**Hand-over after the visit to the hire company**

The customer hires sports equipment to clubs and schools. They want a volleyball serving machine: mains-powered, rolled about by hand, and fed one ball at a time by the coach. Their present units come back bent, and their customers rarely read instructions. We expect to build 300 a year.

**Throwing**
- Balls: regulation size 5 (210 mm, 260 to 280 g) and soft training balls of the same size (140 g).
- Adjustable speed, with a top speed of at least 15 m/s, and topspin or backspin by choice.
- Ten balls a minute; 300,000 balls in its life.
- Aim at least 80° to either side, 50° up and 15° down. Release height adjustable by at least 80 mm. No tools.

**Handling**
- Must roll through a doorway 900 mm wide and 2,000 mm high.
- For the van it comes apart without tools, with no piece over 1.25 m long. Two people lift it: 35 kg at most.
- Hall floors are uneven and dusty, and vans are damp.

**Abuse**
- People lean on the place where the ball goes in: 50 N down, without damage or loss of aim.
- They also shove the machine against the ends of its movement: 50 N m turning sideways, 40 N m tilting.

**Safety and supply**
- 220 V, 50 Hz, 520 W. It must take the customer's own mains leads, which end in an IEC C13 socket.
- IEC 60335-1 applies, including standing on a 10° slope in any position.
- It must not restart by itself after a power cut, and needs a stop button.
- The coach lets go of the ball at least 200 mm from anything that moves.

**Our means**
We are a general sports-equipment maker. In house we have welding, milling, turning, sawing, sheet and tube work, wood routing, coating and assembly. Regular suppliers do injection and rubber moulding, forgings, extrusions, castings, stampings, springs, electronics and standard parts.

# The design

**1. Two driven wheels, one above the other**

A 270 g ball at 15 m/s carries 30 J. I work at 20 m/s, which is 54 J.

One wheel pressing the ball along a fixed rail is simpler. But the ball then rolls and leaves at half the rim speed, so 15 m/s needs 30 m/s at the rim before any slip, and the ball always spins the same way. With two driven wheels it leaves near their mean rim speed, and the difference between them sets the spin. Stacked vertically, they give topspin and backspin.

**2. Direct drive at 3,000 rpm**

- A 180 mm wheel at 3,000 rpm runs at π × 0.18 × 50 = 28 m/s. I estimate 17 to 21 m/s at the ball after slip. At 1,500 rpm the rim makes only 14 m/s, so a slow motor would need a belt and a guard for it.
- Each wheel sits on a bought 200 W brushed DC motor: 200 / 314 = 0.64 N m.
- The wheels' inertia makes the shot. One tread weighs about 0.5 kg at 83 mm radius and stores ½ × 0.5 × (0.083 × 314)² = 170 J. The two treads together hold six times the 54 J that the ball takes, though slip uses up energy as well.
- The core is A356 aluminium, drum and hub in one, with a 5 mm web. The NBR tread is 14 mm thick over most of its width, and a lip at each edge of the core keeps it on.
- A 5 mm key carries the torque. An end screw and two set screws hold the hub.

**3. A gap that suits both balls**

The lower wheel stays fixed in a U-frame of 20 mm square tube. The upper wheel hangs in a U of 25 mm tube, whose sleeves slide over the lower uprights with 0.5 mm of play a side. Two M8 knob screws set the gap between 129 and 194 mm. Index holes mark 160, 170, 180 and 190 mm for regulation balls; closer settings are for soft ones. Cross bolts clamp the sleeves and end the travel.

Nothing links the two knobs. A chain between them would be one more thing to damage, and the index holes bring the sides level.

At 180 mm the ball is squeezed 15 mm a side, and I estimate 220 N on each tread. At 160 mm it is 25 mm, so about 220 × 25 / 15 = 370 N. That is the load for the steel in normal use. But nothing keeps a regulation ball out of a 129 mm gap, where the same sum gives 220 × 40.5 / 15 = 594 N. The steel has to be worked out for that too, or the gap's travel shortened.

**4. Carrying an overhung wheel**

Each motor bolts to a bent bracket of 6.35 mm plate, 90 mm wide, welded to two posts. At the near post's edge, 73 mm from the wheel's middle, the stress is 370 × 73 / (90 × 6.35² / 6) = 45 MPa. The upper motor points left and the lower one right, which balances the head.

**5. A basket that keeps hands back**

A dropped ball runs down two ribs toward the lower tread, which then carries it into the nip. But a ball that comes to rest on the bottom hoop lies 3 mm short of the tread, and with the head more than about 16° up the ribs no longer slope toward it. Feeding without a push is therefore to be tested up to that angle, and can't be counted on beyond it. A hood must close off the nip, with a lever-worked gate that pushes the ball in and is never open to the coach and the wheels at once; its size and weight have to be worked out, and the disc spring and gas spring matched to them, or the head tips or sinks when a knob is eased. The front of the rim stands about 355 mm out from the tilt axis, which leaves some 260 mm to the nearest tread.

Alone, the 6 mm top hoop would bend under 50 N: where its sides begin, 50 × 279 / 2 on a 21 mm³ section is 329 MPa, above the yield of S235. So two ribs tie it to three hoops below.

**6. Aim by hand**

*Tilt.* The head hangs in a yoke on two M10 pivots.
- Phenolic linings rub on the arms at 35 mm radius. On the right a 500 N disc spring drags with 500 × 0.35 × 0.035 = 6 N m, against an estimated 4.5 N m of unbalance, so the head stays put with the knob slack.
- The left knob measures 40 mm and adds about 2,100 N, which brings the total to some 30 N m, as drawing in the arms takes a little of the force. The same grip on a 28 mm knob would give 1,500 N and 23 N m, with no real margin over the 22.5 N m that 50 N on the rim asks for. The knob turns on a thrust bearing, so tilting can't unwind it.
- 8 mm pins in slots end the travel at 60° up and 20° down. If one pin takes all 40 N m at 19 mm, it carries 2.1 kN, or 42 MPa in shear.

*Pan and lift.* A 48 mm post turns and slides in acetal bushes in the column. Separate turntable and lift clamps would mean two knobs to forget. One knob, through a brass pad, holds both: an estimated 750 N, and at 24 mm radius 18 N m. A gas spring of about 200 N carries the head, so it doesn't drop when the knob is eased. One screw in a window of the post ends the pan at 90° each way and the lift at 100 mm.

**7. Four legs, and what they cost**

Three legs can't rock on an uneven floor, and there is one fewer to fit. But the feet stand 442 mm from the centre. With the castors swung inward, three legs would put the tipping edge only 442 / 2 − 30 = 191 mm out, and the raised machine would fall at 7.5° instead of standing at 10°. Four put the edge 442 × 0.707 − 30 = 282 mm out: tan 7.5° × 282 / 191 = 0.194, or about 11°. The fourth leg costs some 1.5 kg. The stand is 442 × 1.414 = 625 mm between castor stems along a side, and 678 mm over the castors.

Each 22 mm leg plugs 150 mm into a socket and is clamped by a knob. With half of 30.5 kg on one leg, 150 N acts at up to 355 mm from the socket's mouth: 53 N m, or about 72 MPa. At the knob's hole in the leg, 40 N m on the weakened section makes about 79 MPa.

The legs also bend, which helps against rocking. Of the 150 N, 73 N acts across the leg: 73 × 670³ / (3 × 210,000 × 8,150) = 4.3 mm, or about 2 mm in height. Two opposite legs can each sink that far before the other two lift, so the stand takes up some 4 mm at one foot. On a worse floor it rocks.

**8. Electrics that survive a hire**

- The box hangs beside the column, with a C14 inlet, a latching stop button and a relay that drops out on a power cut.
- Each motor has its own speed controller with a current limit, an overload trip and an armature fuse.
- The motor leads are clipped to the frame and hang in free loops to the box, which gives slack for pan, lift and tilt. Keyed plugs let a motor be changed.
- Earth wires run to yoke and head.

**9. Making 300 a year**

- **Tube frames:** sawn, drilled, milled where they have slots, and MIG-welded in jigs, then powder-coated. Sliding faces and threads are masked.
- **Plates, guards and box:** laser-cut, and folded or rolled where needed. This needs no dedicated tools at this volume.
- **Hoops and ribs:** each bent in one plane, so they can be checked flat.
- **Bosses, plugs, spacers and bushes:** turned. Pivot threads are tapped in line after welding.
- **Wheel cores:** 600 a year suits sand casting, with 2° of draft on the hub. Rim and bore are turned and the keyway is broached.
- **Treads:** moulded on the cores; the wheels are then balanced.
- **Bought:** motors, castors, gas spring, knobs, thrust bearing, controllers and connectors.

**10. Assembly and service**

1. Weld and coat the frames. Fit castors to legs and legs to sockets.
2. Fit bushes and gas spring to the post and lower the yoke into the column. Fit the spring's clip, the stop screw, the pad and the knob.
3. Bolt in each motor, then key and wheel, then the guard.
4. Slide the upper frame on, run in the gap screws and fit the cross bolts. Add the basket.
5. Set the head on packing blocks between the arms, and fit pivots and stop pins.
6. Wire the box, hang it and plug in.

A worn wheel comes off after its guard, end screw and set screws.

**11. Check against the brief**

| Target | Verdict |
|---|---|
| 15 m/s, with spin | To be tested; estimate 17 to 21 m/s |
| Ten balls a minute | To be tested; estimated recovery three seconds |
| 300,000 balls | To be tested at the 160 mm gap, on the bracket and post welds and at the lower bar's guard holes |
| Both balls | Gap range met; grip on soft balls to be tested |
| Aim and height | Travel met: 90° each way, 60° up, 20° down, 100 mm. Beyond about 16° up the ball needs the push of the hood's gate, which is still to be designed |
| Doorway | Met side first: 678 mm wide with the castors in line; 1,787 mm high, or 1,952 mm raised and fully open. Corner first it doesn't pass, at 937 mm |
| Van, 1.25 m | Met with the head lowered and the legs out: about 1.09 m, or 1.16 m if the gap is fully open |
| 35 kg | Estimate 30.5 kg, which leaves 4.5 kg for the hood and the wheel brake; to be weighed |
| 50 N on the rim | To be tested. Tilt needs 50 × 0.36 + 4.5 = 22.5 N m against some 30; whether the arms and the thrust bearing stand the knob's 2,100 N is part of the test |
| 50 and 40 N m at the stops | To be tested; the tilt pins' shear is low, but their bending has to be worked out, as has that of the pan's stop screw, which takes 50 / 0.021 = 2.4 kN |
| 520 W, C13 lead | Inlet met; power to be measured |
| No restart, stop button | Planned with the relay and the latching button; the relay board is drawn without its components, so to be tested |
| Release 200 mm away | **Missed** until the hood is there: about 260 mm from the front of the rim, but nothing stops a hand from following the ball in |
| Dust, damp, uneven floors | Four legs can rock, though they take up an estimated 4 mm at one foot; on worse floors a leg needs a height adjustment, and the customer must say how uneven the floors are. Dust and damp are to be tested; the masked sliding faces are bare steel and need plating, as grease would let the clamps slip |
| IEC 60335-1 otherwise | **Missed** on access to the wheels until the hood closes off the nip; the rest is to be tested, above all earthing and insulation |
| 10° slope | Not shown yet: an estimated 11° raised, with the castors swung inward and without the hood, is too close while the masses are unweighed; to be tested on a slope. With the hood it is still to be worked out |

The slope has an estimated one degree in hand. The hood sits high and in front and may use up that one degree, so the slope is to be worked out again with it, and the legs made longer if it falls short; the doorway has room for that. Until then the rules are: brake the castors trailing outward, lower the head before rolling, and aim by the basket.

Other weak spots:
- The wheels coast after a stop. As it drops out, the relay must brake them through a resistor across each motor; its value and the stopping time have to be worked out.
- Setting the gap needs a tool, because the cross bolts must be slackened first; hand levers must replace them.
- An arm can still reach the nip through the basket, so the hood must cover the openings between the hoops as well.
- Only the bearings' own shields seal the motor shafts against dust; the motor's supplier must be asked for sealed ones.

The gated hood and the wheel brake aren't in the model that follows yet. I hold back its release for both.

design.py (build123d, millimetres) builds the pieces and their assembly, and ends with product, the parts list, where each made piece names the folder of its shop programs. Its other words: bodies: what moves as one, the first standing still; joins: how the copies of a body hold; joints: a tree, each at 0 in the pose drawn; after: joints that move first; holds_by: the pair that keeps a setting, or hand, or load; loose: taken away before the rest moves; stops: copies that meet at the end of a range; couples: gears, screws, belts and cables; cables: drawn only; order: each copy with the way it comes from, and how far; show: about six seconds of the product at work; prop: only held or worked on; yearly: how many are made in a year; spec: the ratings, loads, sizes and flows of such a product; drives: what moves each axis; tools: tool points with their payload. Part 1 of 3:

FILE: design.py
"""Two-wheel volleyball serving machine on four castered legs. The ball is fed from -y and leaves toward +y."""
from functools import cache
from math import cos, degrees, radians, sin, tan

from build123d import *


# ---------------------------------------------------------------- stock
SKIN_T, THIN_T, STRAP_T, BRACKET_T, STIFFENER_T, FOOT_T, FLANGE_T = 1.21, 1.9, 3.04, 4.76, 6.35, 12.7, 9.53
MOTOR_PLATE_T = STIFFENER_T  # the motor brackets take the blow of each ball
SKIN_R, THIN_R, BRACKET_R = 1.2, 1.9, 8  # inner bend radii
# Tubes: width, depth, wall, corner radius
LEG_TUBE, SOCKET_TUBE = (22, 22, 1.5, 2.5), (26, 26, 1.5, 2.5)
YOKE_TUBE, FRAME_TUBE, SLEEVE_TUBE = (20, 30, 2, 3), (20, 20, 2, 3), (25, 25, 2, 3)
CLEAR = {3: 3.4, 4: 4.5, 5: 5.5, 6: 6.6, 8: 9}  # clearance holes
PITCH = {3: 0.5, 4: 0.7, 5: 0.8, 6: 1, 8: 1.25, 10: 1.5, 12: 1.75}
WASHER = {4: (4.3, 9, 0.8), 6: (6.4, 12, 1.6), 8: (8.4, 16, 1.6), 10: (10.5, 20, 2)}  # ISO 7089: bore, outside, thickness
CLINCH = {3: (4.2, 6.3, 1.5), 4: (5.4, 7.9, 2), 5: (6.4, 8.7, 2)}  # clinch nuts: hole, body, height
LARGE_WASHER, DISC_SPRING = (6.4, 18, 1.6), (10.2, 20, 1.1)  # ISO 7093 M6; DIN 2093 B 20, pressed from 1.35 high
LEAD_IN, SPRING_WASHER_T = 0.5, 0.5

# ---------------------------------------------------------------- stand
STAND_TURN = 2.5  # the stand's angle under the head
LEG_ANGLES = (-135, -45, 45, 135)
CASTER_ANGLES = (-96, -100, 42, 130)  # the way each caster trails
CASTER_H, CASTER_WHEEL_D, CASTER_WHEEL_W, CASTER_TRAIL, CASTER_AXLE_D = 104, 75, 30, 30, 8
STEM_D, STEM_L = 12, 15  # M12 caster stem
FOOT_L, FOOT_W = 28, 24
FLANGE_D, FLANGE_TOP = 138, 843
LEG_SPLAY, LEG_ROOT_R = 29, 45
LEG_DROP = FLANGE_TOP - FLANGE_T - CASTER_H - FOOT_T
LEG_L = LEG_DROP / cos(radians(LEG_SPLAY))
FOOT_R = LEG_ROOT_R + LEG_DROP * tan(radians(LEG_SPLAY))
SOCKET_L, SOCKET_KNOB_AT = 150, 114  # all four sockets are alike
COLUMN_D, COLUMN_WALL, COLUMN_L = 57, 2.5, 290
COLUMN_BORE = COLUMN_D - 2 * COLUMN_WALL
COLUMN_TOP = FLANGE_TOP + COLUMN_L
PAN_KNOB_Z = 1095
BOSS_D, BOSS_H, BOSS_SPIGOT_D, BOSS_SPIGOT_L, BOSS_HOLE, KNOB_THREAD = 18, 8, 10.9, 1.5, 11, 8
LEG_STUD_L, LEG_HOLE = 35, 10  # the stud passes the leg's near wall and clamps the far one
PAN_STUD_L, PAD_D, PAD_L, PAD_HOLE = 12, 6.5, 4, 7.5  # brass pad under the pan knob; it also keeps the upper bush in
FIN_W, FIN_H, FIN_Z = 22.5, 212, 864
FIN_RELIEF, FIN_GAPS = 6, ((16, 86), (126, 176))  # open spans between the stitch welds

# ---------------------------------------------------------------- pan and lift
# A gas spring in the post carries yoke and head. A screw in the column's rear stands in a window of the post, and ends pan and lift.
POST_D, POST_WALL = 48, 6
POST_BORE = POST_D - 2 * POST_WALL
PAN, LIFT = 90, 100  # travel
UPPER_BUSH_L, LOWER_BUSH_L, BUSH_LIP, BUSH_PLAY, BUSH_MARK = 48, 14, 2, 0.4, 3  # acetal bushes
BUSH_SPIGOT_L, BUSH_SLIP, BUSH_GROOVE_W, BUSH_GROOVE = 16, 0.4, 5, 2  # the lower one plugs into the post
BUSH_PIN_D, BUSH_PIN_L, BUSH_PIN_AT = 4, 8, 7
STOP_THREAD, STOP_SCREW_L, STOP_PLAY, WINDOW_AT, WINDOW_R = 8, 20, 0.6, 18, 3
GAS_ROD_D, GAS_TUBE_D, GAS_STROKE, GAS_ROD_OUT, GAS_PLAY = 10, 22, 110, 10, 2  # 10/22 gas spring
GAS_THREAD, GAS_STUD_L, GAS_SPIGOT_D, GAS_SPIGOT_HOLE, GAS_CLIP_PLAY = 8, 5.5, 6, 7, 0.4
E_CLIP = (5, 11, 0.7)  # DIN 6799 5: groove, outside, thickness
POST_Z = FLANGE_TOP + LOWER_BUSH_L
WINDOW_L = LIFT + STOP_THREAD + 1
STOP_SCREW_Z = POST_Z + WINDOW_AT + LIFT + STOP_THREAD / 2

# ---------------------------------------------------------------- yoke and tilt
FRAME_X = 235  # middle of the head's uprights
TILT_Z, TILT_DOWN, TILT_UP = 1492, 20, 60
FRICTION_D, FRICTION_BORE, FRICTION_T, TILT_PLATE_T = 80, 60, 2, BRACKET_T  # a lining is bonded to each tilt plate
FRAME_OUT = FRAME_X + FRAME_TUBE[0] / 2
ARM_IN = FRAME_OUT + TILT_PLATE_T + FRICTION_T  # as clamped: the welding jig leans each arm out by 0.5, so that the head goes in freely
ARM_X = ARM_IN + YOKE_TUBE[0] / 2
ARM_OUT = ARM_IN + YOKE_TUBE[0]
YOKE_Z, YOKE_TOP = 1174, 1532
STIFFENER_L, STIFFENER_W, STIFFENER_D = 250, 40, 66
STIFFENER_Z = YOKE_Z - YOKE_TUBE[0] / 2 - STIFFENER_T
POST_L = STIFFENER_Z - POST_Z
PIVOT_THREAD, PIVOT_BORE, PIVOT_D, PIVOT_HOLE, PIVOT_STUD_L, PIVOT_BOLT_L = 10, 10.2, 15.9, 16, 50, 45
THRUST_D, THRUST_H, THRUST_RACE_T = 18, 5.5, 1.5  # F10-18M thrust ball bearing under the tilt knob
PIVOT_BOSS_D, PIVOT_BOSS_HOLE, WELD_CHAMFER = 13.9, 14, 1.5
TILT_PIN_D, TILT_PIN_L, TILT_PIN_R, TILT_PIN_TIGHT = 8, 26, 19, 0.03  # tilt stop: ISO 2338 pins

# ---------------------------------------------------------------- head
LOWER_BAR_Z, UPRIGHT_TOP, TOP_BAR_Z, SLEEVE_END = 1208, 1730, 1759.5, 1579
HEAD_TOP = TOP_BAR_Z + SLEEVE_TUBE[0] / 2
GAP_TRAVEL, GAP_THREAD, GAP_STUD_L, GAP_HOLE = 65, 8, 120, 8.4
GAP_MARKS, GAP_MARK_D, SERVE_GAP = (160, 170, 180, 190), 3, 180  # each sleeve's end halves an index hole at these gaps
CROSS_BOLT_Z, FRAME_BOLT = 1625, 6
CLAMP_TUBE_W, CLAMP_TUBE_HOLE, CLAMP_TUBE_L = 10, 14.5, 21  # each cross nut presses the upright's outer wall on its sleeve through this square tube
NUT_PLUG_D, NUT_PLUG_L, NUT_PLUG_MOUTH = 15.6, 8, 10.5
NOSE_D, NOSE_TIP_D, NOSE_L, NOSE_LAND = 19.6, 13.6, 6, 1  # each plug's cone leads its sleeve on
COLLAR_D, COLLAR_L, COLLAR_SCREW, COLLAR_PLAY = 16, 8, 4, 0.1  # DIN 705 collar that keeps each gap screw captive
COLLAR_Z = HEAD_TOP - SLEEVE_TUBE[2] - COLLAR_PLAY - COLLAR_L / 2
GUSSET = 30
EARTH_THREAD, WELD_STUD_L, CLINCH_STUD_L, HEAD_EARTH_X, YOKE_EARTH_X = 4, 8, 12, 165, 75  # earth studs on the rear faces

# ---------------------------------------------------------------- wheel drives
# Each drive has its origin in the middle of the wheel, +z toward its bar and the motor on -x.
MOTOR_POST_L, MOTOR_POST_X, SHELF_Z = 50, (-163, -83), 60  # the shelf stands off so that its bend clears the motor's flange
REACH = MOTOR_POST_L + SHELF_Z
UPPER_Z = TOP_BAR_Z - SLEEVE_TUBE[0] / 2 - REACH
LOWER_Z = LOWER_BAR_Z + FRAME_TUBE[0] / 2 + REACH
BRACKET_W, MOTOR_FACE, SHELF_END, WEB_END = 90, -56, -190, -50
BRACKET_FACE = MOTOR_FACE + MOTOR_PLATE_T
# 80 mm frame motor with a 90 mm square flange: four M6 on a 104 circle, 50 spigot, 15 shaft, DIN 6885 key 5 x 5
MOTOR_D, MOTOR_L, MOTOR_FLANGE, MOTOR_FLANGE_T, MOTOR_PCD, MOTOR_SCREW = 78, 138, 90, 7, 104, 6
SPIGOT_D, SPIGOT_L, SPIGOT_HOLE, SHAFT_SLOT = 50, 3, 50.4, 20
BARREL_FROM, BARREL_TO, BARREL_BORE = -11, -107, 68
BRUSH_AT, BRUSH_CAP_D, LEAD_AT, LEAD_D = -121, 16, -126, 6
FRONT_BEARING, REAR_BEARING = (17, 40, 12, -11), (12, 32, 10, -136.5)  # 6203 and 6201: bore, outside, width, place
MAGNET_BORE, ARMATURE_D, COMMUTATOR_D, TIE_BOLT_R, TIE_BOLT_GRIP = 56, 54.6, 24, 31, 7
SHAFT_D, SHAFT_PLAY, KEY_W, KEY_L, KEY_SEAT, KEYWAY_TO = 15, 0.02, 5, 32, 4.5, 9.8
WHEEL_D, WHEEL_W, TREAD_EDGE = 180, 66, 3
CORE_D, CORE_BED_D, CORE_LIP, CORE_MOUTH_D, CORE_FLOOR_D, CORE_FILLET = 156, 152, 3, 146, 143, 3
WEB_FROM, WEB_T, CORE_DISH = -28, 5, 3
HUB_FROM, HUB_TO, HUB_D, HUB_CAST_D, HUB_DRAFT = -45, 2, 32, 36, 2
HUB_SCREW, HUB_SET_AT, SET_SCREW_L = 5, -39, 6
BALANCE_D, BALANCE_DEPTH, BALANCE_R = 6, 3.5, 60  # this hole offsets key and set screws
# With its tread on, each wheel is spun on a mandrel and drilled further in the web, to ISO 21940 G6.3; those holes are left out
KEY_AT, END_WASHER, END_SCREW = -28, (6.6, 22, 2), 6
GUARD_R, GUARD_FROM, GUARD_TO, GUARD_FRONT, GUARD_WRAP, GUARD_NOTCH = 97, -33, 48, 3, 206, 9
GUARD_BOLT_X, GUARD_BOLT_L, GUARD_FOOT_W = (-57, 77), (50, 45), 20
SPACER_D, SPACER_L = 12, REACH - GUARD_R - STRAP_T
SHANK_D, SHANK_HOLE = 9, 9.2  # each spacer's shank reaches the bar's far wall and takes the bolt's pull

# ---------------------------------------------------------------- basket
ROD_D, HOOP_X = 6, 229
STRAP_W, STRAP_L, STRAP_Z, STRAP_BOLTS = 24, 184, 1471, 160
STRAP_X = FRAME_OUT - 1 - STRAP_W / 2
HOOP_Y = -(FRAME_TUBE[1] / 2 + STRAP_T + ROD_D / 2)
# Height, slope, and the way from the end's straight to the middle: a length, or (angle, radius)
HOOPS = {
    "top": (1538.5, 7.5, ((88, 60), 156, (-88, 130))),
    "middle": (1532.5, -12, ((85, 55), 158, (-85, 115))),
    "lower": (1467, -34, ((77, 55), 57, (-77, 108))),
    "bottom": (1415, -27.5, ((85, 15), 15, (-60, 65), (-25, 240))),
}
RIB_X, RIB_START, RIB_HEADING, RIB_WAY = 65, (-329, 1584.5), -76, (77, (44, 120), 39, (25, 255), 26)
BALL_D, BALL_AT, BALL_SEAM = 210, (0, -137.3, 1471), 1
SERVE_RISE, SERVE_TRAVEL, BALL_SQUEEZE = 13, 700, 220  # the ball's flight, and its newtons on each tread

# ---------------------------------------------------------------- control box
# The box has its origin in the middle of its front face.
BOX_W, BOX_H, BOX_D, BOX_LIP, BOX_Y, BOX_Z = 140, 256, 124, 17, -69, 992
BOX_LEFT = COLUMN_D / 2 + FIN_W
BOX_BEND, BOX_SEAM, BOX_RELIEF = SKIN_T + SKIN_R, 0.5, 1
PANEL_X, PANEL_ZS, PANEL_W, PANEL_H, PANEL_T, PANEL_SCREWS = -35, (71, -55), 62, 108, 3, 89
CASE_W, CASE_H, CASE_D, CASE_WALL, CASE_PLAY = 52, 74, 68, 1.5, 1
DIAL_AT, ROCKER_AT = (0, 14), (0, -16)
HANGER_H, HANGER_FIN, HANGER_BOX, HANGER_SCREW, HANGER_CORNER = 76, 17, 42, 5, 3
HANGER_FIN_HOLES, HANGER_BOX_HOLES = (9.5, 25), (12, 31)  # from the corner, and half their spacing
COVER_SCREWS = [(x, z) for x in (-45, 45) for z in (9 - BOX_H / 2, BOX_H / 2 - 9)]
VENT_L, VENT_W, VENT_PITCH = 50, 3, 8
COVER_VENTS = [(-20, 86 + k * VENT_PITCH) for k in range(3)]
FLOOR_VENTS = [(-30, 40 + k * VENT_PITCH) for k in range(6)]
BUTTON_Y, STOP_Z, START_Z, BUTTON_THREAD, BUTTON_HOLE = 82, 100, 58, 22, 22.3  # IEC 60947-5-1 panel holes on the right side
OUTLET_AT, OUTLET_THREAD, OUTLET_HOLE, PLUG_THREAD, PLUG_L = ((0, 58), (-38, 58)), 20, 20.3, 24, 64  # RD24 motor sockets and plugs
HOLDER_AT, HOLDER_THREAD, HOLDER_HOLE, HOLDER_L = ((-2, 14), (-50, 14)), 12, 12.3, 26  # holders of the armature fuses, with their caps under the floor
INLET_AT, INLET_W, INLET_H, INLET_SCREWS = (-15, -86), 48, 28, 40  # IEC 60320 C14 inlet
EARTH_STUD_AT, EARTH_SCREW_AT, EARTH_CLIP_AT, BOX_STUD_AT = (45, -78), (46, 100), ((35, 45), (57, 45)), (70, -70)
BOARD_W, BOARD_H, BOARD_T, BOARD_Z, BOARD_HOLES, BOARD_HOLE_D, STANDOFF_L = 116, 90, 1.6, -8, (104, 78), 3.2, 10
BOARD_PLUGS = {"J1": (-36, -32), "J2": (44, 32), "J3": (8, -12), "J4": (-44, 29), "J5": (-44, 10)}  # mains, stop, start, two controllers
FUSE_AT, FUSE_SPAN, FUSE_PEG_D = ((-10, 29), (-10, 17.5)), 22.5, 2.7  # holders for 5 x 20 fuses
LUG_T, LUG_L = 0.8, 14
CONNECTOR_AT, CONNECTOR_D, CONNECTOR_L, CONNECTOR_STUDS = (-MOTOR_POST_X[0], 23, 1242), 22, 64, 36
EARTH_WIRE_D, CORD_GRIP = 3.5, 0.2  # clips and cord grips close so much under the size of their cable
CLIP_W, CLIP_BAND, CLIP_FOOT_T, CLIP_REACH, CLIP_OFF = 9, 1.4, 1.6, 10.5, 6  # P-clips: the stud's reach from the cable, and the cable's from the tube's middle

LOW, HIGH = (Align.CENTER, Align.CENTER, Align.MIN), (Align.CENTER, Align.CENTER, Align.MAX)
SIDES = (-1, 1)


# ================================================================ shared features
def sawn(tube, length, start=0, end=0):
    """A rectangular tube along z, with its ends mitred across x."""
    width, depth, wall, corner = tube
    with BuildPart() as part:
        with BuildSketch(Plane.XY.offset(-width)):
            RectangleRounded(width, depth, corner)
            RectangleRounded(width - 2 * wall, depth - 2 * wall, corner - wall, mode=Mode.SUBTRACT)
        extrude(amount=length + 2 * width)
        split(bisect_by=Plane((0, 0, 0), z_dir=(-tan(radians(start)), 0, 1)), keep=Keep.TOP)
        split(bisect_by=Plane((0, 0, length), z_dir=(-tan(radians(end)), 0, 1)), keep=Keep.BOTTOM)
    return part.part


def turned(*corners):
    """A solid of revolution about z from its (radius, z) corners."""
    with BuildPart() as part:
        with BuildSketch(Plane.XZ):
            with BuildLine():
                Polyline(*corners, close=True)
            make_face()
        revolve(axis=Axis.Z)
    return part.part


def ring(outside, bore, length, edge=0.0):
    """A plain ring standing on z = 0, with its outer edges chamfered."""
    with BuildPart() as part:
        with BuildSketch():
            Circle(outside / 2)
            Circle(bore / 2, mode=Mode.SUBTRACT)
        extrude(amount=length)
        if edge:
            chamfer(part.edges().filter_by(GeomType.CIRCLE).group_by(SortBy.RADIUS)[-1], edge)
    return part.part


def plate(outline, thickness):
    with BuildPart() as part:
        extrude(outline, amount=thickness, dir=(0, 0, 1))
    return part.part


def folded(plane, middle_line, thickness, radius):
    """The section of a bent sheet about its middle line."""
    with BuildSketch(plane) as section:
        with BuildLine():
            FilletPolyline(*middle_line, radius=radius + thickness / 2)
        trace(line_width=thickness)
    return section.sketch


def stop_slot(radius, pin, start, sweep):
    """An arc slot in which a pin travels from start through sweep."""
    slack = degrees(STOP_PLAY / 2 / radius)
    with BuildSketch() as slot:
        with BuildLine(mode=Mode.PRIVATE):
            arc = CenterArc((0, 0), radius, start + slack, sweep - 2 * slack)
        SlotArc(arc, pin + STOP_PLAY)
    return slot.sketch


def bent_rod(start, heading, way):
    """Rod in the xy plane: way holds straight lengths and (angle, radius) bends."""
    point, ahead = Vector(*start), Vector(1, 0).rotate(Axis.Z, heading)
    with BuildPart() as part:
        with BuildLine() as path:
            for step in way:
                if isinstance(step, tuple):
                    leg = JernArc(point, ahead, step[1], step[0])
                else:
                    leg = Line(point, point + ahead * step)
                point, ahead = leg @ 1, leg % 1
        with BuildSketch(Plane(start, z_dir=Vector(1, 0).rotate(Axis.Z, heading))):
            Circle(ROD_D / 2)
        sweep(path=path.line)
    return part.part


def pattern(diameter):
    """Four places on a pitch circle, on the diagonals."""
    return [(diameter / 2 * cos(radians(a)), diameter / 2 * sin(radians(a))) for a in (45, 135, 225, 315)]


# ================================================================ stand
def flange_outline():
    with BuildSketch() as outline:
        Circle(FLANGE_D / 2)
    return outline.sketch


def make_flange():
    with BuildPart() as part:
        extrude(flange_outline(), amount=FLANGE_T)
        Hole(GAS_SPIGOT_HOLE / 2)
    return part.part


def make_column():
    with BuildPart() as part:
        add(ring(COLUMN_D, COLUMN_BORE, COLUMN_L))
        with Locations(Plane((-COLUMN_D / 2, 0, PAN_KNOB_Z - FLANGE_TOP), z_dir=(-1, 0, 0)), Plane((0, COLUMN_D / 2, STOP_SCREW_Z - FLANGE_TOP), z_dir=(0, 1, 0))):
            Hole(BOSS_HOLE / 2, 3 * COLUMN_WALL)
    return part.part


def make_socket():
    with BuildPart() as part:
        add(sawn(SOCKET_TUBE, SOCKET_L, start=LEG_SPLAY))
        with Locations(Plane((SOCKET_TUBE[0] / 2, 0, SOCKET_KNOB_AT), z_dir=(1, 0, 0))):
            Hole(BOSS_HOLE / 2, 3 * SOCKET_TUBE[2])
    return part.part


def make_knob_boss():
    with BuildPart() as part:
        Cylinder(BOSS_D / 2, BOSS_H, align=LOW)
        chamfer(part.edges().sort_by(Axis.Z)[-1], LEAD_IN)
        Cylinder(BOSS_SPIGOT_D / 2, BOSS_SPIGOT_L, align=HIGH)
        Hole(KNOB_THREAD / 2)
    return part.part


def fin_outline():
    with BuildSketch() as outline:
        Rectangle(FIN_W, FIN_H, align=Align.MIN)
        for low, high in FIN_GAPS:
            with Locations((0, (low + high) / 2)):
                RectangleRounded(2 * FIN_RELIEF, high - low, 2, mode=Mode.SUBTRACT)
        with Locations(*[(FIN_W - HANGER_FIN_HOLES[0], BOX_Z - FIN_Z + s * HANGER_FIN_HOLES[1]) for s in SIDES]):
            Circle(CLEAR[HANGER_SCREW] / 2, mode=Mode.SUBTRACT)
    return outline.sketch


def make_fin():
    return plate(fin_outline(), BRACKET_T)


def make_leg():
    with BuildPart() as part:
        add(sawn(LEG_TUBE, LEG_L, LEG_SPLAY, LEG_SPLAY))
        with Locations(Plane((LEG_TUBE[0] / 2, 0, SOCKET_KNOB_AT), z_dir=(1, 0, 0))):
            Hole(LEG_HOLE / 2, 3 * LEG_TUBE[2])
    return part.part


def foot_plate_outline():
    with BuildSketch() as outline:
        RectangleRounded(FOOT_L, FOOT_W, 3)
    return outline.sketch


def make_foot_plate():
    with BuildPart() as part:
        extrude(foot_plate_outline(), amount=FOOT_T)
        Hole(STEM_D / 2)
    return part.part


def make_upper_bush():
    """z = 0 lies on the column's top. The notch in its lip is set over the pan knob, which brings the pad's hole behind the boss."""
    seat, bore, lip = (COLUMN_BORE - BUSH_PLAY) / 2, (POST_D + BUSH_PLAY) / 2, COLUMN_D / 2
    with BuildPart() as part:
        add(turned((bore, -UPPER_BUSH_L), (seat - LEAD_IN, -UPPER_BUSH_L), (seat, LEAD_IN - UPPER_BUSH_L), (seat, 0), (lip, 0), (lip, BUSH_LIP),
                   (bore + LEAD_IN, BUSH_LIP), (bore, BUSH_LIP - LEAD_IN)))
        with Locations(Plane((-seat, 0, PAN_KNOB_Z - COLUMN_TOP), z_dir=(-1, 0, 0))):
            Hole(PAD_HOLE / 2, PAD_L)
        with Locations((-lip, 0, 0)):
            Cylinder(BUSH_MARK / 2, BUSH_LIP, align=LOW, mode=Mode.SUBTRACT)
    return part.part


def make_lower_bush():
    """z = 0 lies at the post's end. Its head runs in the column and lands on the flange; its pin bottoms in the groove at any angle."""
    head, spigot, bore = (COLUMN_BORE - BUSH_PLAY) / 2, (POST_BORE - BUSH_SLIP) / 2, (GAS_TUBE_D + GAS_PLAY) / 2
    floor, low, high = POST_BORE / 2 - BUSH_GROOVE, BUSH_PIN_AT - BUSH_GROOVE_W / 2, BUSH_PIN_AT + BUSH_GROOVE_W / 2
    return turned((bore, -LOWER_BUSH_L), (head - 2 * LEAD_IN, -LOWER_BUSH_L), (head, 2 * LEAD_IN - LOWER_BUSH_L), (head, 0), (spigot, 0), (spigot, low), (floor, low),
                  (floor, high), (spigot, high), (spigot, BUSH_SPIGOT_L - LEAD_IN), (spigot - LEAD_IN, BUSH_SPIGOT_L), (bore, BUSH_SPIGOT_L))


def make_clamp_pad():
    with BuildPart() as part:
        Cylinder(PAD_D / 2, PAD_L, align=LOW)
        chamfer(part.edges().sort_by(Axis.Z)[-1], LEAD_IN)
    return part.part


# ================================================================ yoke
def make_post():
    """The window takes the rear half, and the stop screw's radius more."""
    with BuildPart() as part:
        add(ring(POST_D, POST_BORE, POST_L))
        with BuildSketch(Plane.YZ):
            with Locations((-STOP_THREAD / 2, WINDOW_AT)):
                RectangleRounded(POST_D, WINDOW_L, WINDOW_R, align=Align.MIN)
        extrude(amount=POST_D, both=True, mode=Mode.SUBTRACT)
        with Locations(Plane((0, -POST_D / 2, BUSH_PIN_AT), z_dir=(0, -1, 0))):
            Hole(BUSH_PIN_D / 2, 2 * POST_WALL)
    return part.part


def stiffener_outline():
    with BuildSketch() as outline:
        RectangleRounded(STIFFENER_L, STIFFENER_W, 5)
        Circle(STIFFENER_D / 2)
        fillet(outline.vertices().filter_by_position(Axis.X, -STIFFENER_D / 2, STIFFENER_D / 2), 10)
    return outline.sketch


def make_stiffener():
    with BuildPart() as part:
        extrude(stiffener_outline(), amount=STIFFENER_T)
        Hole(GAS_THREAD / 2)
    return part.part


def make_yoke_bar():
    """Bars lie along z with +x toward the inside of their frame."""
    return sawn(YOKE_TUBE, 2 * ARM_X, 45, -45)


def make_yoke_arm():
    with BuildPart() as part:
        add(sawn(YOKE_TUBE, YOKE_TOP - YOKE_Z, start=45))
        with Locations(Plane.YZ.shift_origin((0, 0, TILT_Z - YOKE_Z))):
            Hole(PIVOT_HOLE / 2)
            with Locations((0, TILT_PIN_R)):
                Hole((TILT_PIN_D - TILT_PIN_TIGHT) / 2)
    return part.part


def make_pivot_sleeve():
    return ring(PIVOT_D, PIVOT_BORE, YOKE_TUBE[0], WELD_CHAMFER)


def tilt_disc():
    """x points toward the ball's flight, y up. Its front is cut off in line with the yoke arm."""
    with BuildSketch() as outline:
        Circle(FRICTION_D / 2)
        split(bisect_by=Plane.YZ.offset(-YOKE_TUBE[1] / 2))
        fillet(outline.vertices().group_by(Axis.X)[0], 3)
    return outline.sketch


def friction_washer_outline():
    with BuildSketch() as outline:
        add(tilt_disc())
        Circle(FRICTION_BORE / 2, mode=Mode.SUBTRACT)
    return outline.sketch


def make_friction_washer():
    return plate(friction_washer_outline(), FRICTION_T)


# ================================================================ head frames
def make_lower_bar():
    with BuildPart() as part:
        add(sawn(FRAME_TUBE, 2 * FRAME_X, 45, -45))
        with Locations(*[Plane((FRAME_TUBE[0] / 2, 0, FRAME_X - x), z_dir=(1, 0, 0)) for x in GUARD_BOLT_X]):
            CounterBoreHole(CLEAR[FRAME_BOLT] / 2, SHANK_HOLE / 2, 2 * FRAME_TUBE[2])
    return part.part


# Length and width of the slots in the inner wall, for the clamp tube, and in the outer wall, where the cross bolt ends the travel
GAP_SLOTS = {1: (GAP_TRAVEL + 2 * CLAMP_TUBE_W, CLAMP_TUBE_W + 0.5), -1: (GAP_TRAVEL + FRAME_BOLT, FRAME_BOLT + 1)}
GAP_SLOT_AT = CROSS_BOLT_Z + GAP_TRAVEL / 2 - LOWER_BAR_Z
CLOSED_GAP = UPPER_Z - LOWER_Z - WHEEL_D
GAP_MARK_ZS = [SLEEVE_END + gap - CLOSED_GAP for gap in GAP_MARKS]
STRAP_BOLT_ZS = [STRAP_Z + s * STRAP_BOLTS / 2 for s in SIDES]


def make_upright():
    with BuildPart() as part:
        add(sawn(FRAME_TUBE, UPRIGHT_TOP - LOWER_BAR_Z, start=45))
        with Locations(Plane.YZ.shift_origin((0, 0, TILT_Z - LOWER_BAR_Z))):
            Hole(PIVOT_BOSS_HOLE / 2)
        with Locations(*[Plane.XZ.shift_origin((0, 0, z - LOWER_BAR_Z)) for z in STRAP_BOLT_ZS]):
            Hole(CLEAR[FRAME_BOLT] / 2)
        with Locations(*[Plane.XZ.shift_origin((0, 0, z - LOWER_BAR_Z)) for z in GAP_MARK_ZS]):
            Hole(GAP_MARK_D / 2)
        for side, size in GAP_SLOTS.items():
            with BuildSketch(Plane.YZ):
                with Locations((0, GAP_SLOT_AT)):
                    SlotOverall(*size, rotation=90)
            extrude(amount=side * FRAME_TUBE[0], mode=Mode.SUBTRACT)
    return part.part


def make_nut_plug():
    """z = 0 lies on the upright's end, to whose four corners it is welded."""
    bore, mouth, spigot, nose, tip = GAP_THREAD / 2, NUT_PLUG_MOUTH / 2, NUT_PLUG_D / 2, NOSE_D / 2, NOSE_TIP_D / 2
    return turned((bore, -NUT_PLUG_L), (spigot - LEAD_IN, -NUT_PLUG_L), (spigot, LEAD_IN - NUT_PLUG_L), (spigot, 0), (nose, 0), (nose, NOSE_LAND), (tip, NOSE_L),
                  (mouth, NOSE_L), (bore, NOSE_L - mouth + bore))


def make_pivot_boss():
    return ring(PIVOT_BOSS_D, PIVOT_THREAD, FRAME_TUBE[0], LEAD_IN)


def tilt_plate_outline():
    with BuildSketch() as outline:
        add(tilt_disc())
        Circle(PIVOT_BORE / 2 + 0.2, mode=Mode.SUBTRACT)
        add(stop_slot(TILT_PIN_R, TILT_PIN_D, 90 - TILT_UP, TILT_UP + TILT_DOWN), mode=Mode.SUBTRACT)
    return outline.sketch


def make_tilt_plate():
    return plate(tilt_plate_outline(), TILT_PLATE_T)


def gusset_outline():
    """The corner is clipped to clear the mitre's weld."""
    with BuildSketch() as outline:
        Polygon((3, 0), (GUSSET, 0), (GUSSET, 1.5), (1.5, GUSSET), (0, GUSSET), (0, 3), align=None)
    return outline.sketch


def make_gusset():
    return plate(gusset_outline(), BRACKET_T)


def make_top_bar():
    with BuildPart() as part:
        add(sawn(SLEEVE_TUBE, 2 * FRAME_X, 45, -45))
        with Locations(*[Plane((SLEEVE_TUBE[0] / 2, 0, FRAME_X + x), z_dir=(1, 0, 0)) for x in GUARD_BOLT_X]):
            CounterBoreHole(CLEAR[FRAME_BOLT] / 2, SHANK_HOLE / 2, 2 * SLEEVE_TUBE[2])
        with Locations(*[Plane.YZ.shift_origin((0, 0, FRAME_X * (1 + s))) for s in SIDES]):
            Hole(GAP_HOLE / 2)
        with Locations(*[Plane((TOP_BAR_Z - COLLAR_Z, SLEEVE_TUBE[1] / 2, FRAME_X * (1 + s)), z_dir=(0, 1, 0)) for s in SIDES]):
            Hole(CLEAR[COLLAR_SCREW] / 2, 2 * SLEEVE_TUBE[2])  # key holes for the collars
    return part.part


def make_sleeve():
    with BuildPart() as part:
        add(sawn(SLEEVE_TUBE, TOP_BAR_Z - SLEEVE_END, start=45))
        with Locations(Plane((SLEEVE_TUBE[0] / 2, 0, TOP_BAR_Z - CROSS_BOLT_Z), z_dir=(1, 0, 0))):
            CounterBoreHole(CLEAR[FRAME_BOLT] / 2, CLAMP_TUBE_HOLE / 2, 2 * SLEEVE_TUBE[2])
    return part.part


def make_clamp_tube():
    """Its flats slide in the upright's slot."""
    with BuildPart() as part:
        Box(CLAMP_TUBE_W, CLAMP_TUBE_W, CLAMP_TUBE_L, align=LOW)
        Hole(CLEAR[FRAME_BOLT] / 2)
    return part.part


# ================================================================ wheel drives
def make_motor_post():
    return sawn(FRAME_TUBE, MOTOR_POST_L)


def make_motor_bracket():
    middle_x, middle_z = BRACKET_FACE - MOTOR_PLATE_T / 2, SHELF_Z - MOTOR_PLATE_T / 2
    with BuildPart() as part:
        extrude(folded(Plane.XZ, [(SHELF_END, middle_z), (middle_x, middle_z), (middle_x, WEB_END)], MOTOR_PLATE_T, BRACKET_R), amount=BRACKET_W / 2, both=True)
        with BuildSketch(Plane.YZ.offset(middle_x)):
            Circle(SPIGOT_HOLE / 2)
            Rectangle(SHAFT_SLOT, -WEB_END, align=(Align.CENTER, Align.MAX))  # the shaft enters here
            with Locations(*pattern(MOTOR_PCD)):
                Circle(CLEAR[MOTOR_SCREW] / 2)
        extrude(amount=MOTOR_PLATE_T, both=True, mode=Mode.SUBTRACT)
    return part.part


def tread_bed():
    """The (radius, z) corners of the core's outside, with a lip at each edge that keeps the tread on."""
    half = WHEEL_W / 2
    side = [(CORE_D / 2, half), (CORE_D / 2, half - CORE_LIP), (CORE_BED_D / 2, half - CORE_LIP - (CORE_D - CORE_BED_D) * 1.5)]
    return [*side, *[(r, -z) for r, z in reversed(side)]]


def hub_flank(diameter, end, root):
    """The (radius, z) corners of the hub as cast, at its end and at the web."""
    return [(diameter / 2, end), (diameter / 2 + abs(end - root) * tan(radians(HUB_DRAFT)), root)]


def make_wheel_core():
    """Drum and hub in one, along z with the web on the motor's side; bore 15 H7 with a DIN 6885 keyway toward +x. The web stays as cast."""
    half, web, bore, hub = WHEEL_W / 2, WEB_FROM + WEB_T, SHAFT_D / 2, HUB_D / 2
    nose, stub = hub_flank(HUB_D, HUB_TO, web), hub_flank(HUB_CAST_D, HUB_FROM, WEB_FROM)
    corners = [nose[1], (CORE_FLOOR_D / 2, web), (CORE_MOUTH_D / 2 - CORE_DISH, WEB_FROM), stub[1]]
    with BuildPart() as part:
        with BuildSketch(Plane.XZ) as section:
            with BuildLine():
                Polyline((bore, HUB_TO), nose[0], *corners[:2], (CORE_MOUTH_D / 2, half), *tread_bed(), (CORE_MOUTH_D / 2, -half), *corners[2:],
                         hub_flank(HUB_CAST_D, HUB_FROM, -half)[1], (hub, -half), (hub, HUB_FROM + LEAD_IN), (hub - LEAD_IN, HUB_FROM), (bore + LEAD_IN, HUB_FROM),
                         (bore, HUB_FROM + LEAD_IN), close=True)
            make_face()
            fillet([section.vertices().sort_by_distance(corner)[0] for corner in corners], CORE_FILLET)
        revolve(axis=Axis.Z)
        with BuildSketch(Plane.XY.offset(HUB_FROM)):
            Rectangle(KEYWAY_TO, KEY_W, align=(Align.MIN, Align.CENTER))
        extrude(amount=HUB_TO - HUB_FROM, mode=Mode.SUBTRACT)
        with Locations(Plane((hub, 0, HUB_SET_AT), z_dir=(1, 0, 0)), Plane((0, -hub, HUB_SET_AT), z_dir=(0, -1, 0))):
            Hole(HUB_SCREW / 2, hub)
        with Locations((BALANCE_R, 0, web - BALANCE_DEPTH)):
            add(turned((0, 0), (BALANCE_D / 2, 0.3 * BALANCE_D), (BALANCE_D / 2, WEB_T), (0, WEB_T)), mode=Mode.SUBTRACT)
    return part.part


def tyre_blank():
    """The wheel's whole outer form."""
    with BuildPart() as part:
        Cylinder(WHEEL_D / 2, WHEEL_W)
        fillet(part.edges().filter_by(GeomType.CIRCLE), TREAD_EDGE)
    return part.part


def core_envelope():
    return turned((0, WHEEL_W / 2), *tread_bed(), (0, -WHEEL_W / 2))


def make_tread():
    with BuildPart() as part:
        add(tyre_blank())
        add(core_envelope(), mode=Mode.SUBTRACT)
    return part.part


def on_guard(angle):
    """A point on the guard's outside, so many degrees round from level at the front."""
    return -GUARD_R * cos(radians(angle)), GUARD_R * sin(radians(angle))


def make_guard_band():
    with BuildPart() as part:
        with BuildSketch(Plane.YZ.offset(GUARD_FROM)):
            with BuildLine():
                CenterArc((0, 0), GUARD_R - SKIN_T / 2, 180 - GUARD_FRONT, -GUARD_WRAP)
            trace(line_width=SKIN_T)
        extrude(amount=GUARD_TO - GUARD_FROM, dir=(1, 0, 0))
    return part.part


def guard_side_outline():
    front, rear = on_guard(GUARD_FRONT), on_guard(GUARD_FRONT + GUARD_WRAP)
    with BuildSketch() as outline:
        with BuildLine():
            ThreePointArc(rear, on_guard(90), front)
            ThreePointArc(front, (0, -GUARD_NOTCH), rear)
        make_face()
    return outline.sketch


def make_guard_side():
    return plate(guard_side_outline(), SKIN_T)


def guard_foot_outline():
    with BuildSketch() as outline:
        with Locations((sum(GUARD_BOLT_X) / 2, 0)):
            RectangleRounded(GUARD_BOLT_X[1] - GUARD_BOLT_X[0] + GUARD_FOOT_W, GUARD_FOOT_W, 3)
        with Locations(*[(x, 0) for x in GUARD_BOLT_X]):
            Circle(CLEAR[FRAME_BOLT] / 2, mode=Mode.SUBTRACT)
    return outline.sketch


def make_guard_foot():
    return plate(guard_foot_outline(), STRAP_T)


def guard_spacer(tube):
    """z = 0 lies on the bar, and the shank goes up into it."""
    bore, body, shank_r, tip = CLEAR[FRAME_BOLT] / 2, SPACER_D / 2, SHANK_D / 2, tube[0] - tube[2]
    return turned((bore, -SPACER_L), (body - LEAD_IN, -SPACER_L), (body, LEAD_IN - SPACER_L), (body, 0), (shank_r, 0), (shank_r, tip), (bore, tip))


def make_upper_guard_spacer():
    return guard_spacer(SLEEVE_TUBE)


def make_lower_guard_spacer():
    return guard_spacer(FRAME_TUBE)


# ================================================================ basket
def strap_outline():
    """The bolts lie toward +x, over the middle of the upright."""
    with BuildSketch() as outline:
        RectangleRounded(STRAP_W, STRAP_L, 2)
        with Locations(*[(FRAME_X - STRAP_X, z - STRAP_Z) for z in STRAP_BOLT_ZS]):
            Circle(CLEAR[FRAME_BOLT] / 2, mode=Mode.SUBTRACT)
    return outline.sketch


def make_strap():
    return plate(strap_outline(), STRAP_T)


def hoop_way(name):
    """The whole way of a hoop, from its left end to its right."""
    *flank, (angle, radius) = half = HOOPS[name][2]
    heading = width = 0
    for step in half:
        if isinstance(step, tuple):
            width += step[1] * abs(sin(radians(heading + step[0])) - sin(radians(heading)))
            heading += step[0]
        else:
            width += step * cos(radians(heading))
    return (HOOP_X - width, *flank, (2 * angle, radius), *reversed(flank), HOOP_X - width)


def make_top_hoop():
    return bent_rod((-HOOP_X, 0), 0, hoop_way("top"))


def make_middle_hoop():
    return bent_rod((-HOOP_X, 0), 0, hoop_way("middle"))


def make_lower_hoop():
    return bent_rod((-HOOP_X, 0), 0, hoop_way("lower"))


def make_bottom_hoop():
    return bent_rod((-HOOP_X, 0), 0, hoop_way("bottom"))


def make_rib():
    return bent_rod((0, 0), RIB_HEADING, RIB_WAY)


# ================================================================ control box
PANEL_HOLES = [(PANEL_X, z + s * PANEL_SCREWS / 2) for z in PANEL_ZS for s in SIDES]
HANGER_HOLES = [(a * (BRACKET_T / 2 + HANGER_BOX_HOLES[0]) - BOX_Y, b * HANGER_BOX_HOLES[1]) for a in SIDES for b in SIDES]
INLET_HOLES = [(INLET_AT[0], INLET_AT[1] + s * INLET_SCREWS / 2) for s in SIDES]
COVER_CLIP_STUDS = [(x - CLIP_REACH, z) for x, z in EARTH_CLIP_AT]
BOARD_POSTS = [(a * BOARD_HOLES[0] / 2, BOARD_Z + b * BOARD_HOLES[1] / 2) for a in SIDES for b in SIDES]


def make_box():
    """A tray: the front, two sides, and a top and bottom with lips for the cover."""
    x, z, front, rear = (BOX_W - SKIN_T) / 2, (BOX_H - SKIN_T) / 2, SKIN_T / 2, BOX_D - SKIN_T / 2
    lip, root = BOX_H / 2 - BOX_LIP, BOX_BEND + BOX_RELIEF
    with BuildPart() as part:
        extrude(folded(Plane.XY, [(-x, BOX_D), (-x, front), (x, front), (x, BOX_D)], SKIN_T, SKIN_R), amount=BOX_H / 2 - BOX_BEND, both=True)
        extrude(folded(Plane.YZ, [(rear, -lip), (rear, -z), (front, -z), (front, z), (rear, z), (rear, lip)], SKIN_T, SKIN_R), amount=BOX_W / 2 - BOX_BEND, both=True)
        with Locations(*[(s * x, (root + BOX_D - root) / 2, 0) for s in SIDES]):  # the walls close the corners
            Box(SKIN_T, BOX_D - 2 * root, BOX_H - 2 * (SKIN_T + BOX_SEAM))
        with Locations(*[(0, BOX_D / 2, s * z) for s in SIDES]):
            Box(BOX_W, BOX_D - 2 * root, SKIN_T)
        with BuildSketch(Plane.XZ):
            with Locations(*[(PANEL_X, at) for at in PANEL_ZS]):
                RectangleRounded(CASE_W + CASE_PLAY, CASE_H + CASE_PLAY, 1)
            with Locations(*PANEL_HOLES):
                Circle(CLINCH[4][0] / 2)
        extrude(amount=-SKIN_T, mode=Mode.SUBTRACT)
        with BuildSketch(Plane.XZ.offset(-BOX_D)):
            with Locations(*COVER_SCREWS):
                Circle(CLINCH[4][0] / 2)
        extrude(amount=SKIN_T, mode=Mode.SUBTRACT)
        with BuildSketch(Plane.YZ.offset(-BOX_W / 2)):
            with Locations(*HANGER_HOLES):
                Circle(CLINCH[HANGER_SCREW][0] / 2)
        extrude(amount=SKIN_T, mode=Mode.SUBTRACT)
        with BuildSketch(Plane.YZ.offset(BOX_W / 2)):
            with Locations((BUTTON_Y, STOP_Z), (BUTTON_Y, START_Z)):
                Circle(BUTTON_HOLE / 2)
            with Locations(BOX_STUD_AT):
                Circle(EARTH_THREAD / 2)
        extrude(amount=-SKIN_T, mode=Mode.SUBTRACT)
        with BuildSketch(Plane.XY.offset(-BOX_H / 2)):
            with Locations(*FLOOR_VENTS):
                SlotOverall(VENT_L, VENT_W)
            with Locations(*HOLDER_AT):
                Circle(HOLDER_HOLE / 2)
        extrude(amount=SKIN_T, mode=Mode.SUBTRACT)
    return part.part


def cover_outline():
    with BuildSketch() as outline:
        RectangleRounded(BOX_W, BOX_H, 2)
        for places, hole in ((COVER_SCREWS, CLEAR[4]), (OUTLET_AT, OUTLET_HOLE), ([*INLET_HOLES, *BOARD_POSTS], CLINCH[3][0]),
                             ([EARTH_STUD_AT, *COVER_CLIP_STUDS], EARTH_THREAD), ([EARTH_SCREW_AT], CLINCH[4][0])):
            with Locations(*places):
                Circle(hole / 2, mode=Mode.SUBTRACT)
        with Locations(INLET_AT):
            RectangleRounded(INLET_W, INLET_H, 1, mode=Mode.SUBTRACT)
        with Locations(*COVER_VENTS):
            SlotOverall(VENT_L, VENT_W, mode=Mode.SUBTRACT)
    return outline.sketch


def make_cover():
    """z = 0 is the outside."""
    return plate(cover_outline(), SKIN_T)


def make_hanger():
    """An angle with its outer corner on the z axis: -x lies on the fin, -y on the box."""
    middle = -THIN_T / 2
    with BuildPart() as part:
        extrude(folded(Plane.XY, [(-HANGER_FIN, middle), (middle, middle), (middle, -HANGER_BOX)], THIN_T, THIN_R), amount=HANGER_H / 2, both=True)
        fillet(part.edges().filter_by(Axis.Y).group_by(Axis.X)[0] + part.edges().filter_by(Axis.X).group_by(Axis.Y)[0], HANGER_CORNER)
        for plane, (out, up), hole in ((Plane.XZ, HANGER_FIN_HOLES, CLINCH[HANGER_SCREW][0]), (Plane.YZ, HANGER_BOX_HOLES, CLEAR[HANGER_SCREW])):
            with BuildSketch(plane):
                with Locations((-out, -up), (-out, up)):
                    Circle(hole / 2)
            extrude(amount=THIN_T, both=True, mode=Mode.SUBTRACT)
    return part.part


def make_relay_board():
    with BuildPart() as part:
        with BuildSketch():
            Rectangle(BOARD_W, BOARD_H)
            with GridLocations(*BOARD_HOLES, 2, 2):
                Circle(BOARD_HOLE_D / 2, mode=Mode.SUBTRACT)
            with Locations(*[(x - FUSE_SPAN / 2, y) for x, y in FUSE_AT]):
                Circle(FUSE_PEG_D / 2, mode=Mode.SUBTRACT)
        extrude(amount=BOARD_T)
    return part.part


# ================================================================ bought: fasteners
NUT_SIZE = {4: (7, 3.2), 6: (10, 5.2)}


def shank(d, length):
    tip = d / 10
    return turned((0, 0), (0, -length), (d / 2 - tip, -length), (d / 2, tip - length), (d / 2, 0))


def cap_head(across, high, key):
    with BuildPart() as part:
        Cylinder(across / 2, high, align=LOW)
        chamfer(part.edges().sort_by(Axis.Z)[-1], LEAD_IN)
        with BuildSketch(Plane.XY.offset(high)):
            RegularPolygon(key / 2, 6, major_radius=False)
        extrude(amount=-0.55 * high, mode=Mode.SUBTRACT)
    return part.part


@cache
def make_cap_screw(d, length):
    with BuildPart() as part:
        add(cap_head(*{6: (10, 6, 5), 8: (13, 8, 6)}[d]))
        add(shank(d, length))
    return part.part


def make_tilt_pin():
    r, edge = TILT_PIN_D / 2, TILT_PIN_D / 10
    return turned((0, 0), (r - edge, 0), (r, edge), (r, TILT_PIN_L - edge), (r - edge, TILT_PIN_L), (0, TILT_PIN_L))


def make_e_clip():
    groove, outside, thickness = E_CLIP
    with BuildPart() as part:
        add(ring(outside, groove, thickness))
        Box(outside, 0.82 * groove, thickness, align=(Align.MIN, Align.CENTER, Align.MIN), mode=Mode.SUBTRACT)
    return part.part


@cache
def make_spring_pin(d, length):
    """A slotted pin as fitted, from z = 0 to -length."""
    with BuildPart() as part:
        with Locations((0, 0, -length)):
            add(ring(d, 0.6 * d, length, d / 12))
        Box(d, d / 10, length, align=(Align.MIN, Align.CENTER, Align.MAX), mode=Mode.SUBTRACT)
    return part.part


def domed_head(across, high, rim, crown):
    with BuildPart() as part:
        with BuildSketch(Plane.XZ):
            with BuildLine():
                Polyline((crown / 2, high), (0, high), (0, 0), (across / 2, 0), (across / 2, rim))
                RadiusArc((across / 2, rim), (crown / 2, high), -0.6 * across)
            make_face()
        revolve(axis=Axis.Z)
    return part.part


@cache
def make_button_screw(d, length):
    across, high = {5: (9.5, 2.75), 6: (10.5, 3.3), 10: (17.5, 5.5)}[d]
    with BuildPart() as part:
        add(domed_head(across, high, 0.5, 0.8 * d))
        add(shank(d, length))
        with BuildSketch(Plane.XY.offset(high)):
            RegularPolygon(0.3 * d, 6, major_radius=False)
        extrude(amount=-0.6 * high, mode=Mode.SUBTRACT)
    return part.part


@cache
def make_pan_screw(d, length):
    across, high = {3: (5.6, 2.4), 4: (8, 3.1)}[d]
    with BuildPart() as part:
        add(domed_head(across, high, 0.45 * high, 0.5 * across))
        add(shank(d, length))
        with BuildSketch(Plane.XY.offset(high)):
            Rectangle(d, d / 5)
            Rectangle(d / 5, d)
        extrude(amount=-0.6 * high, mode=Mode.SUBTRACT)
    return part.part


@cache
def make_set_screw(d, length):
    with BuildPart() as part:
        add(shank(d, length))
        with BuildSketch():
            RegularPolygon(d / 4, 6, major_radius=False)
        extrude(amount=-d / 2, mode=Mode.SUBTRACT)
    return part.part


@cache
def make_nut(d, flats, high, collar=0.0):
    """A hexagon nut; collar is the height of a nylon insert's ring."""
    with BuildPart() as part:
        with BuildSketch():
            RegularPolygon(flats / 2, 6, major_radius=False)
        extrude(amount=high)
        if collar:
            Cylinder(0.47 * flats, high + collar, align=LOW)
        Hole(d / 2)
    return part.part


@cache
def make_washer(bore, outside, thickness):
    return ring(outside, bore, thickness)


@cache
def make_clinch_nut(d):
    hole, body, high = CLINCH[d]
    return turned((d / 2, -0.9), (hole / 2, -0.9), (hole / 2, 0), (body / 2, 0), (body / 2, high), (d / 2, high))


@cache
def make_earth_stud(length):
    with BuildPart() as part:
        Cylinder(EARTH_THREAD / 2, length, align=LOW)
        chamfer(part.edges().sort_by(Axis.Z)[-1], 0.4)
    return part.part


def make_key():
    """Along z, seated on the plane x = KEY_SEAT."""
    with BuildPart() as part:
        with BuildSketch(Plane.YZ.offset(KEY_SEAT)):
            with Locations((0, KEY_AT)):
                SlotOverall(KEY_L, KEY_W, rotation=90)
        extrude(amount=KEY_W)
    return part.part


def make_gap_collar():
    with BuildPart() as part:
        Cylinder(COLLAR_D / 2, COLLAR_L)
        Hole(GAP_THREAD / 2 + 0.02)
        with Locations(Plane((0, COLLAR_D / 2, 0), z_dir=(0, 1, 0))):
            Hole(COLLAR_SCREW / 2, COLLAR_D / 2)
    return part.part


def make_tube_plug():
    width, depth, wall, corner = YOKE_TUBE
    with BuildPart() as part:
        with BuildSketch():
            RectangleRounded(width, depth, corner)
        extrude(amount=2)
        with BuildSketch():
            RectangleRounded(width - 2 * wall, depth - 2 * wall, corner - wall)
            Rectangle(width - 4 * wall, depth - 4 * wall, mode=Mode.SUBTRACT)
        extrude(amount=-9)
    return part.part


# ================================================================ bought: gas spring as lowered, with z = 0 on the flange
GAS_TOP, GAS_ROD_TOP = STIFFENER_Z - FLANGE_TOP, GAS_ROD_OUT + GAS_STROKE + 15
GAS_CLIP_Z = -FLANGE_T - GAS_CLIP_PLAY - E_CLIP[2]

def make_gas_spring_rod():
    """Its pointed spigot turns in the flange."""
    spigot, groove, over = GAS_SPIGOT_D / 2, E_CLIP[0] / 2, GAS_CLIP_Z + E_CLIP[2] + 0.05
    return turned((0, GAS_CLIP_Z - 5), (1, GAS_CLIP_Z - 5), (spigot, GAS_CLIP_Z - 2), (spigot, GAS_CLIP_Z), (groove, GAS_CLIP_Z), (groove, over), (spigot, over), (spigot, 0),
                  (GAS_ROD_D / 2, 0), (GAS_ROD_D / 2, GAS_ROD_TOP), (0, GAS_ROD_TOP))


def make_gas_spring_tube():
    """Its stud screws into the stiffener."""
    bore, r, stud, floor, tip = GAS_ROD_D / 2 + 0.05, GAS_TUBE_D / 2, GAS_THREAD / 2, GAS_ROD_TOP + GAS_ROD_OUT / 2, GAS_TOP + GAS_STUD_L
    return turned((0, floor), (bore, floor), (bore, GAS_ROD_OUT), (r - 2, GAS_ROD_OUT), (r, GAS_ROD_OUT + 2), (r, GAS_TOP - 2), (r - 2, GAS_TOP), (stud, GAS_TOP),
                  (stud, tip - 0.8), (stud - 0.8, tip), (0, tip))


# ================================================================ bought: knobs
STUD_CAST_IN, KNOB_COLLAR_D, KNOB_COLLAR_T = 8, 16, 2


@cache
def make_star_knob(across, high, rim, hub, thread):
    """A six-lobed grip that stands on z = 0; rim is the height of its widest part."""
    with BuildPart() as part:
        add(turned((0, 0), (hub / 2, 0), (hub / 2 + 0.5, 2), (across / 2, high - rim), (across / 2, high - 2), (across / 2 - 2, high - 0.5), (across / 4, high), (0, high)))
        with PolarLocations(0.6 * across, 6):
            Cylinder(0.19 * across, high, align=LOW, mode=Mode.SUBTRACT)
        Cylinder(thread / 2, STUD_CAST_IN, align=LOW, mode=Mode.SUBTRACT)
    return part.part


@cache
def make_knob_stud(thread, length):
    with BuildPart() as part:
        add(shank(thread, length))
        Cylinder(thread / 2, STUD_CAST_IN, align=LOW)
    return part.part


def make_tilt_stud():
    """Its steel collar takes the clamping force off the plastic grip."""
    with BuildPart() as part:
        Cylinder(KNOB_COLLAR_D / 2, KNOB_COLLAR_T, align=LOW)
        add(shank(PIVOT_THREAD, PIVOT_STUD_L))
        Cylinder(PIVOT_THREAD / 2, KNOB_COLLAR_T + STUD_CAST_IN, align=LOW)
    return part.part


def make_tilt_bearing_race():
    """The bearing's still washer, which lies on the yoke."""
    return ring(THRUST_D, PIVOT_BORE, THRUST_RACE_T)


def make_tilt_bearing():
    """Its caged balls and the washer that turns with the knob."""
    bore, r, cage = PIVOT_THREAD / 2 + 0.02, THRUST_D / 2, THRUST_H - THRUST_RACE_T
    return turned((bore + 1, THRUST_RACE_T), (r - 1, THRUST_RACE_T), (r - 1, cage), (r, cage), (r, THRUST_H), (bore, THRUST_H), (bore, cage), (bore + 1, cage))


# ================================================================ bought: motor, with its flange face on z = 0 and the shaft toward +z
SHOULDER, SHAFT_END = HUB_FROM - MOTOR_FACE, HUB_TO - MOTOR_FACE - 1
TIE_BOLTS = [(s * TIE_BOLT_R, 0) for s in SIDES]
MOTOR_EARTH_AT, MOTOR_CAP_D = (-19, -8), 14
LEAD_PLANE = Plane((0, 0, LEAD_AT), z_dir=(1, -1, 0))
BRUSH_PLANES = [Plane((0, 0, BRUSH_AT), x_dir=(1, 0, 0), z_dir=(0, s, 0)) for s in SIDES]


def make_motor_front_shield():
    bore, outside, width, at = FRONT_BEARING
    with BuildPart() as part:
        with BuildSketch():
            RectangleRounded(MOTOR_FLANGE, MOTOR_FLANGE, 7)
            with Locations(*pattern(MOTOR_PCD)):
                Circle(CLEAR[MOTOR_SCREW] / 2, mode=Mode.SUBTRACT)
        extrude(amount=-MOTOR_FLANGE_T)
        Cylinder(MOTOR_D / 2, -BARREL_FROM, align=HIGH)
        Cylinder(SPIGOT_D / 2, SPIGOT_L, align=LOW)
        chamfer(part.edges().sort_by(Axis.Z)[-1], LEAD_IN)
        with Locations((0, 0, at)):
            Cylinder(outside / 2, width, align=LOW, mode=Mode.SUBTRACT)
        Hole(bore / 2 + 0.5)
        with Locations(*[Plane((x, y, BARREL_FROM), z_dir=(0, 0, -1)) for x, y in TIE_BOLTS]):
            Hole(2, TIE_BOLT_GRIP + 2)
    return part.part


def make_motor_barrel():
    """The steel barrel with its two ferrite magnets."""
    with BuildPart() as part:
        add(turned((BARREL_BORE / 2, BARREL_TO), (MOTOR_D / 2, BARREL_TO), (MOTOR_D / 2, BARREL_FROM), (BARREL_BORE / 2, BARREL_FROM)))
        with BuildSketch(Plane.XY.offset(BARREL_FROM - 14)):
            Circle(BARREL_BORE / 2)
            Circle(MAGNET_BORE / 2, mode=Mode.SUBTRACT)
            Rectangle(MOTOR_D, 22, mode=Mode.SUBTRACT)
        extrude(amount=BARREL_TO - BARREL_FROM + 28)
    return part.part


def make_motor_rear_shield():
    bore, outside, width, at = REAR_BEARING
    rim, room = MOTOR_D / 2, BARREL_BORE / 2
    with BuildPart() as part:
        add(turned((0, -MOTOR_L), (rim, -MOTOR_L), (rim, BARREL_TO), (room, BARREL_TO), (room, at + 4), (outside / 2 + 3, at + 4),
                   (outside / 2 + 3, at + width), (outside / 2, at + width), (outside / 2, at), (0, at)))
        fillet(part.edges().sort_by(Axis.Z)[0], 3)
        with Locations(Plane((0, 0, -MOTOR_L), z_dir=(0, 0, -1))):
            Hole(MOTOR_CAP_D / 2, 2)
        with Locations(Plane((*MOTOR_EARTH_AT, -MOTOR_L), z_dir=(0, 0, -1))):
            Hole(1.5, 8)
        with Locations(*[Plane((x, y, -MOTOR_L), z_dir=(0, 0, -1)) for x, y in TIE_BOLTS]):
            CounterBoreHole(2, 4.3, 2, depth=10)
        with Locations(*[plane.offset(rim) for plane in BRUSH_PLANES]):
            CounterBoreHole(5, BRUSH_CAP_D / 2, 1.5, depth=6)
        with Locations(LEAD_PLANE.offset(rim)):
            CounterBoreHole(LEAD_D / 2 + 1, LEAD_D / 2 + 2.5, 1, depth=6)
    return part.part


def make_motor_end_cap():
    """It closes the rear bearing's seat."""
    r = MOTOR_CAP_D / 2
    return turned((0, -MOTOR_L - 1), (r, -MOTOR_L - 0.8), (r + 1, -MOTOR_L), (r, -MOTOR_L), (r, 1.2 - MOTOR_L), (0, 1.2 - MOTOR_L))


def make_motor_tie_bolt():
    return make_pan_screw(4, MOTOR_L + BARREL_FROM - 2 + TIE_BOLT_GRIP)
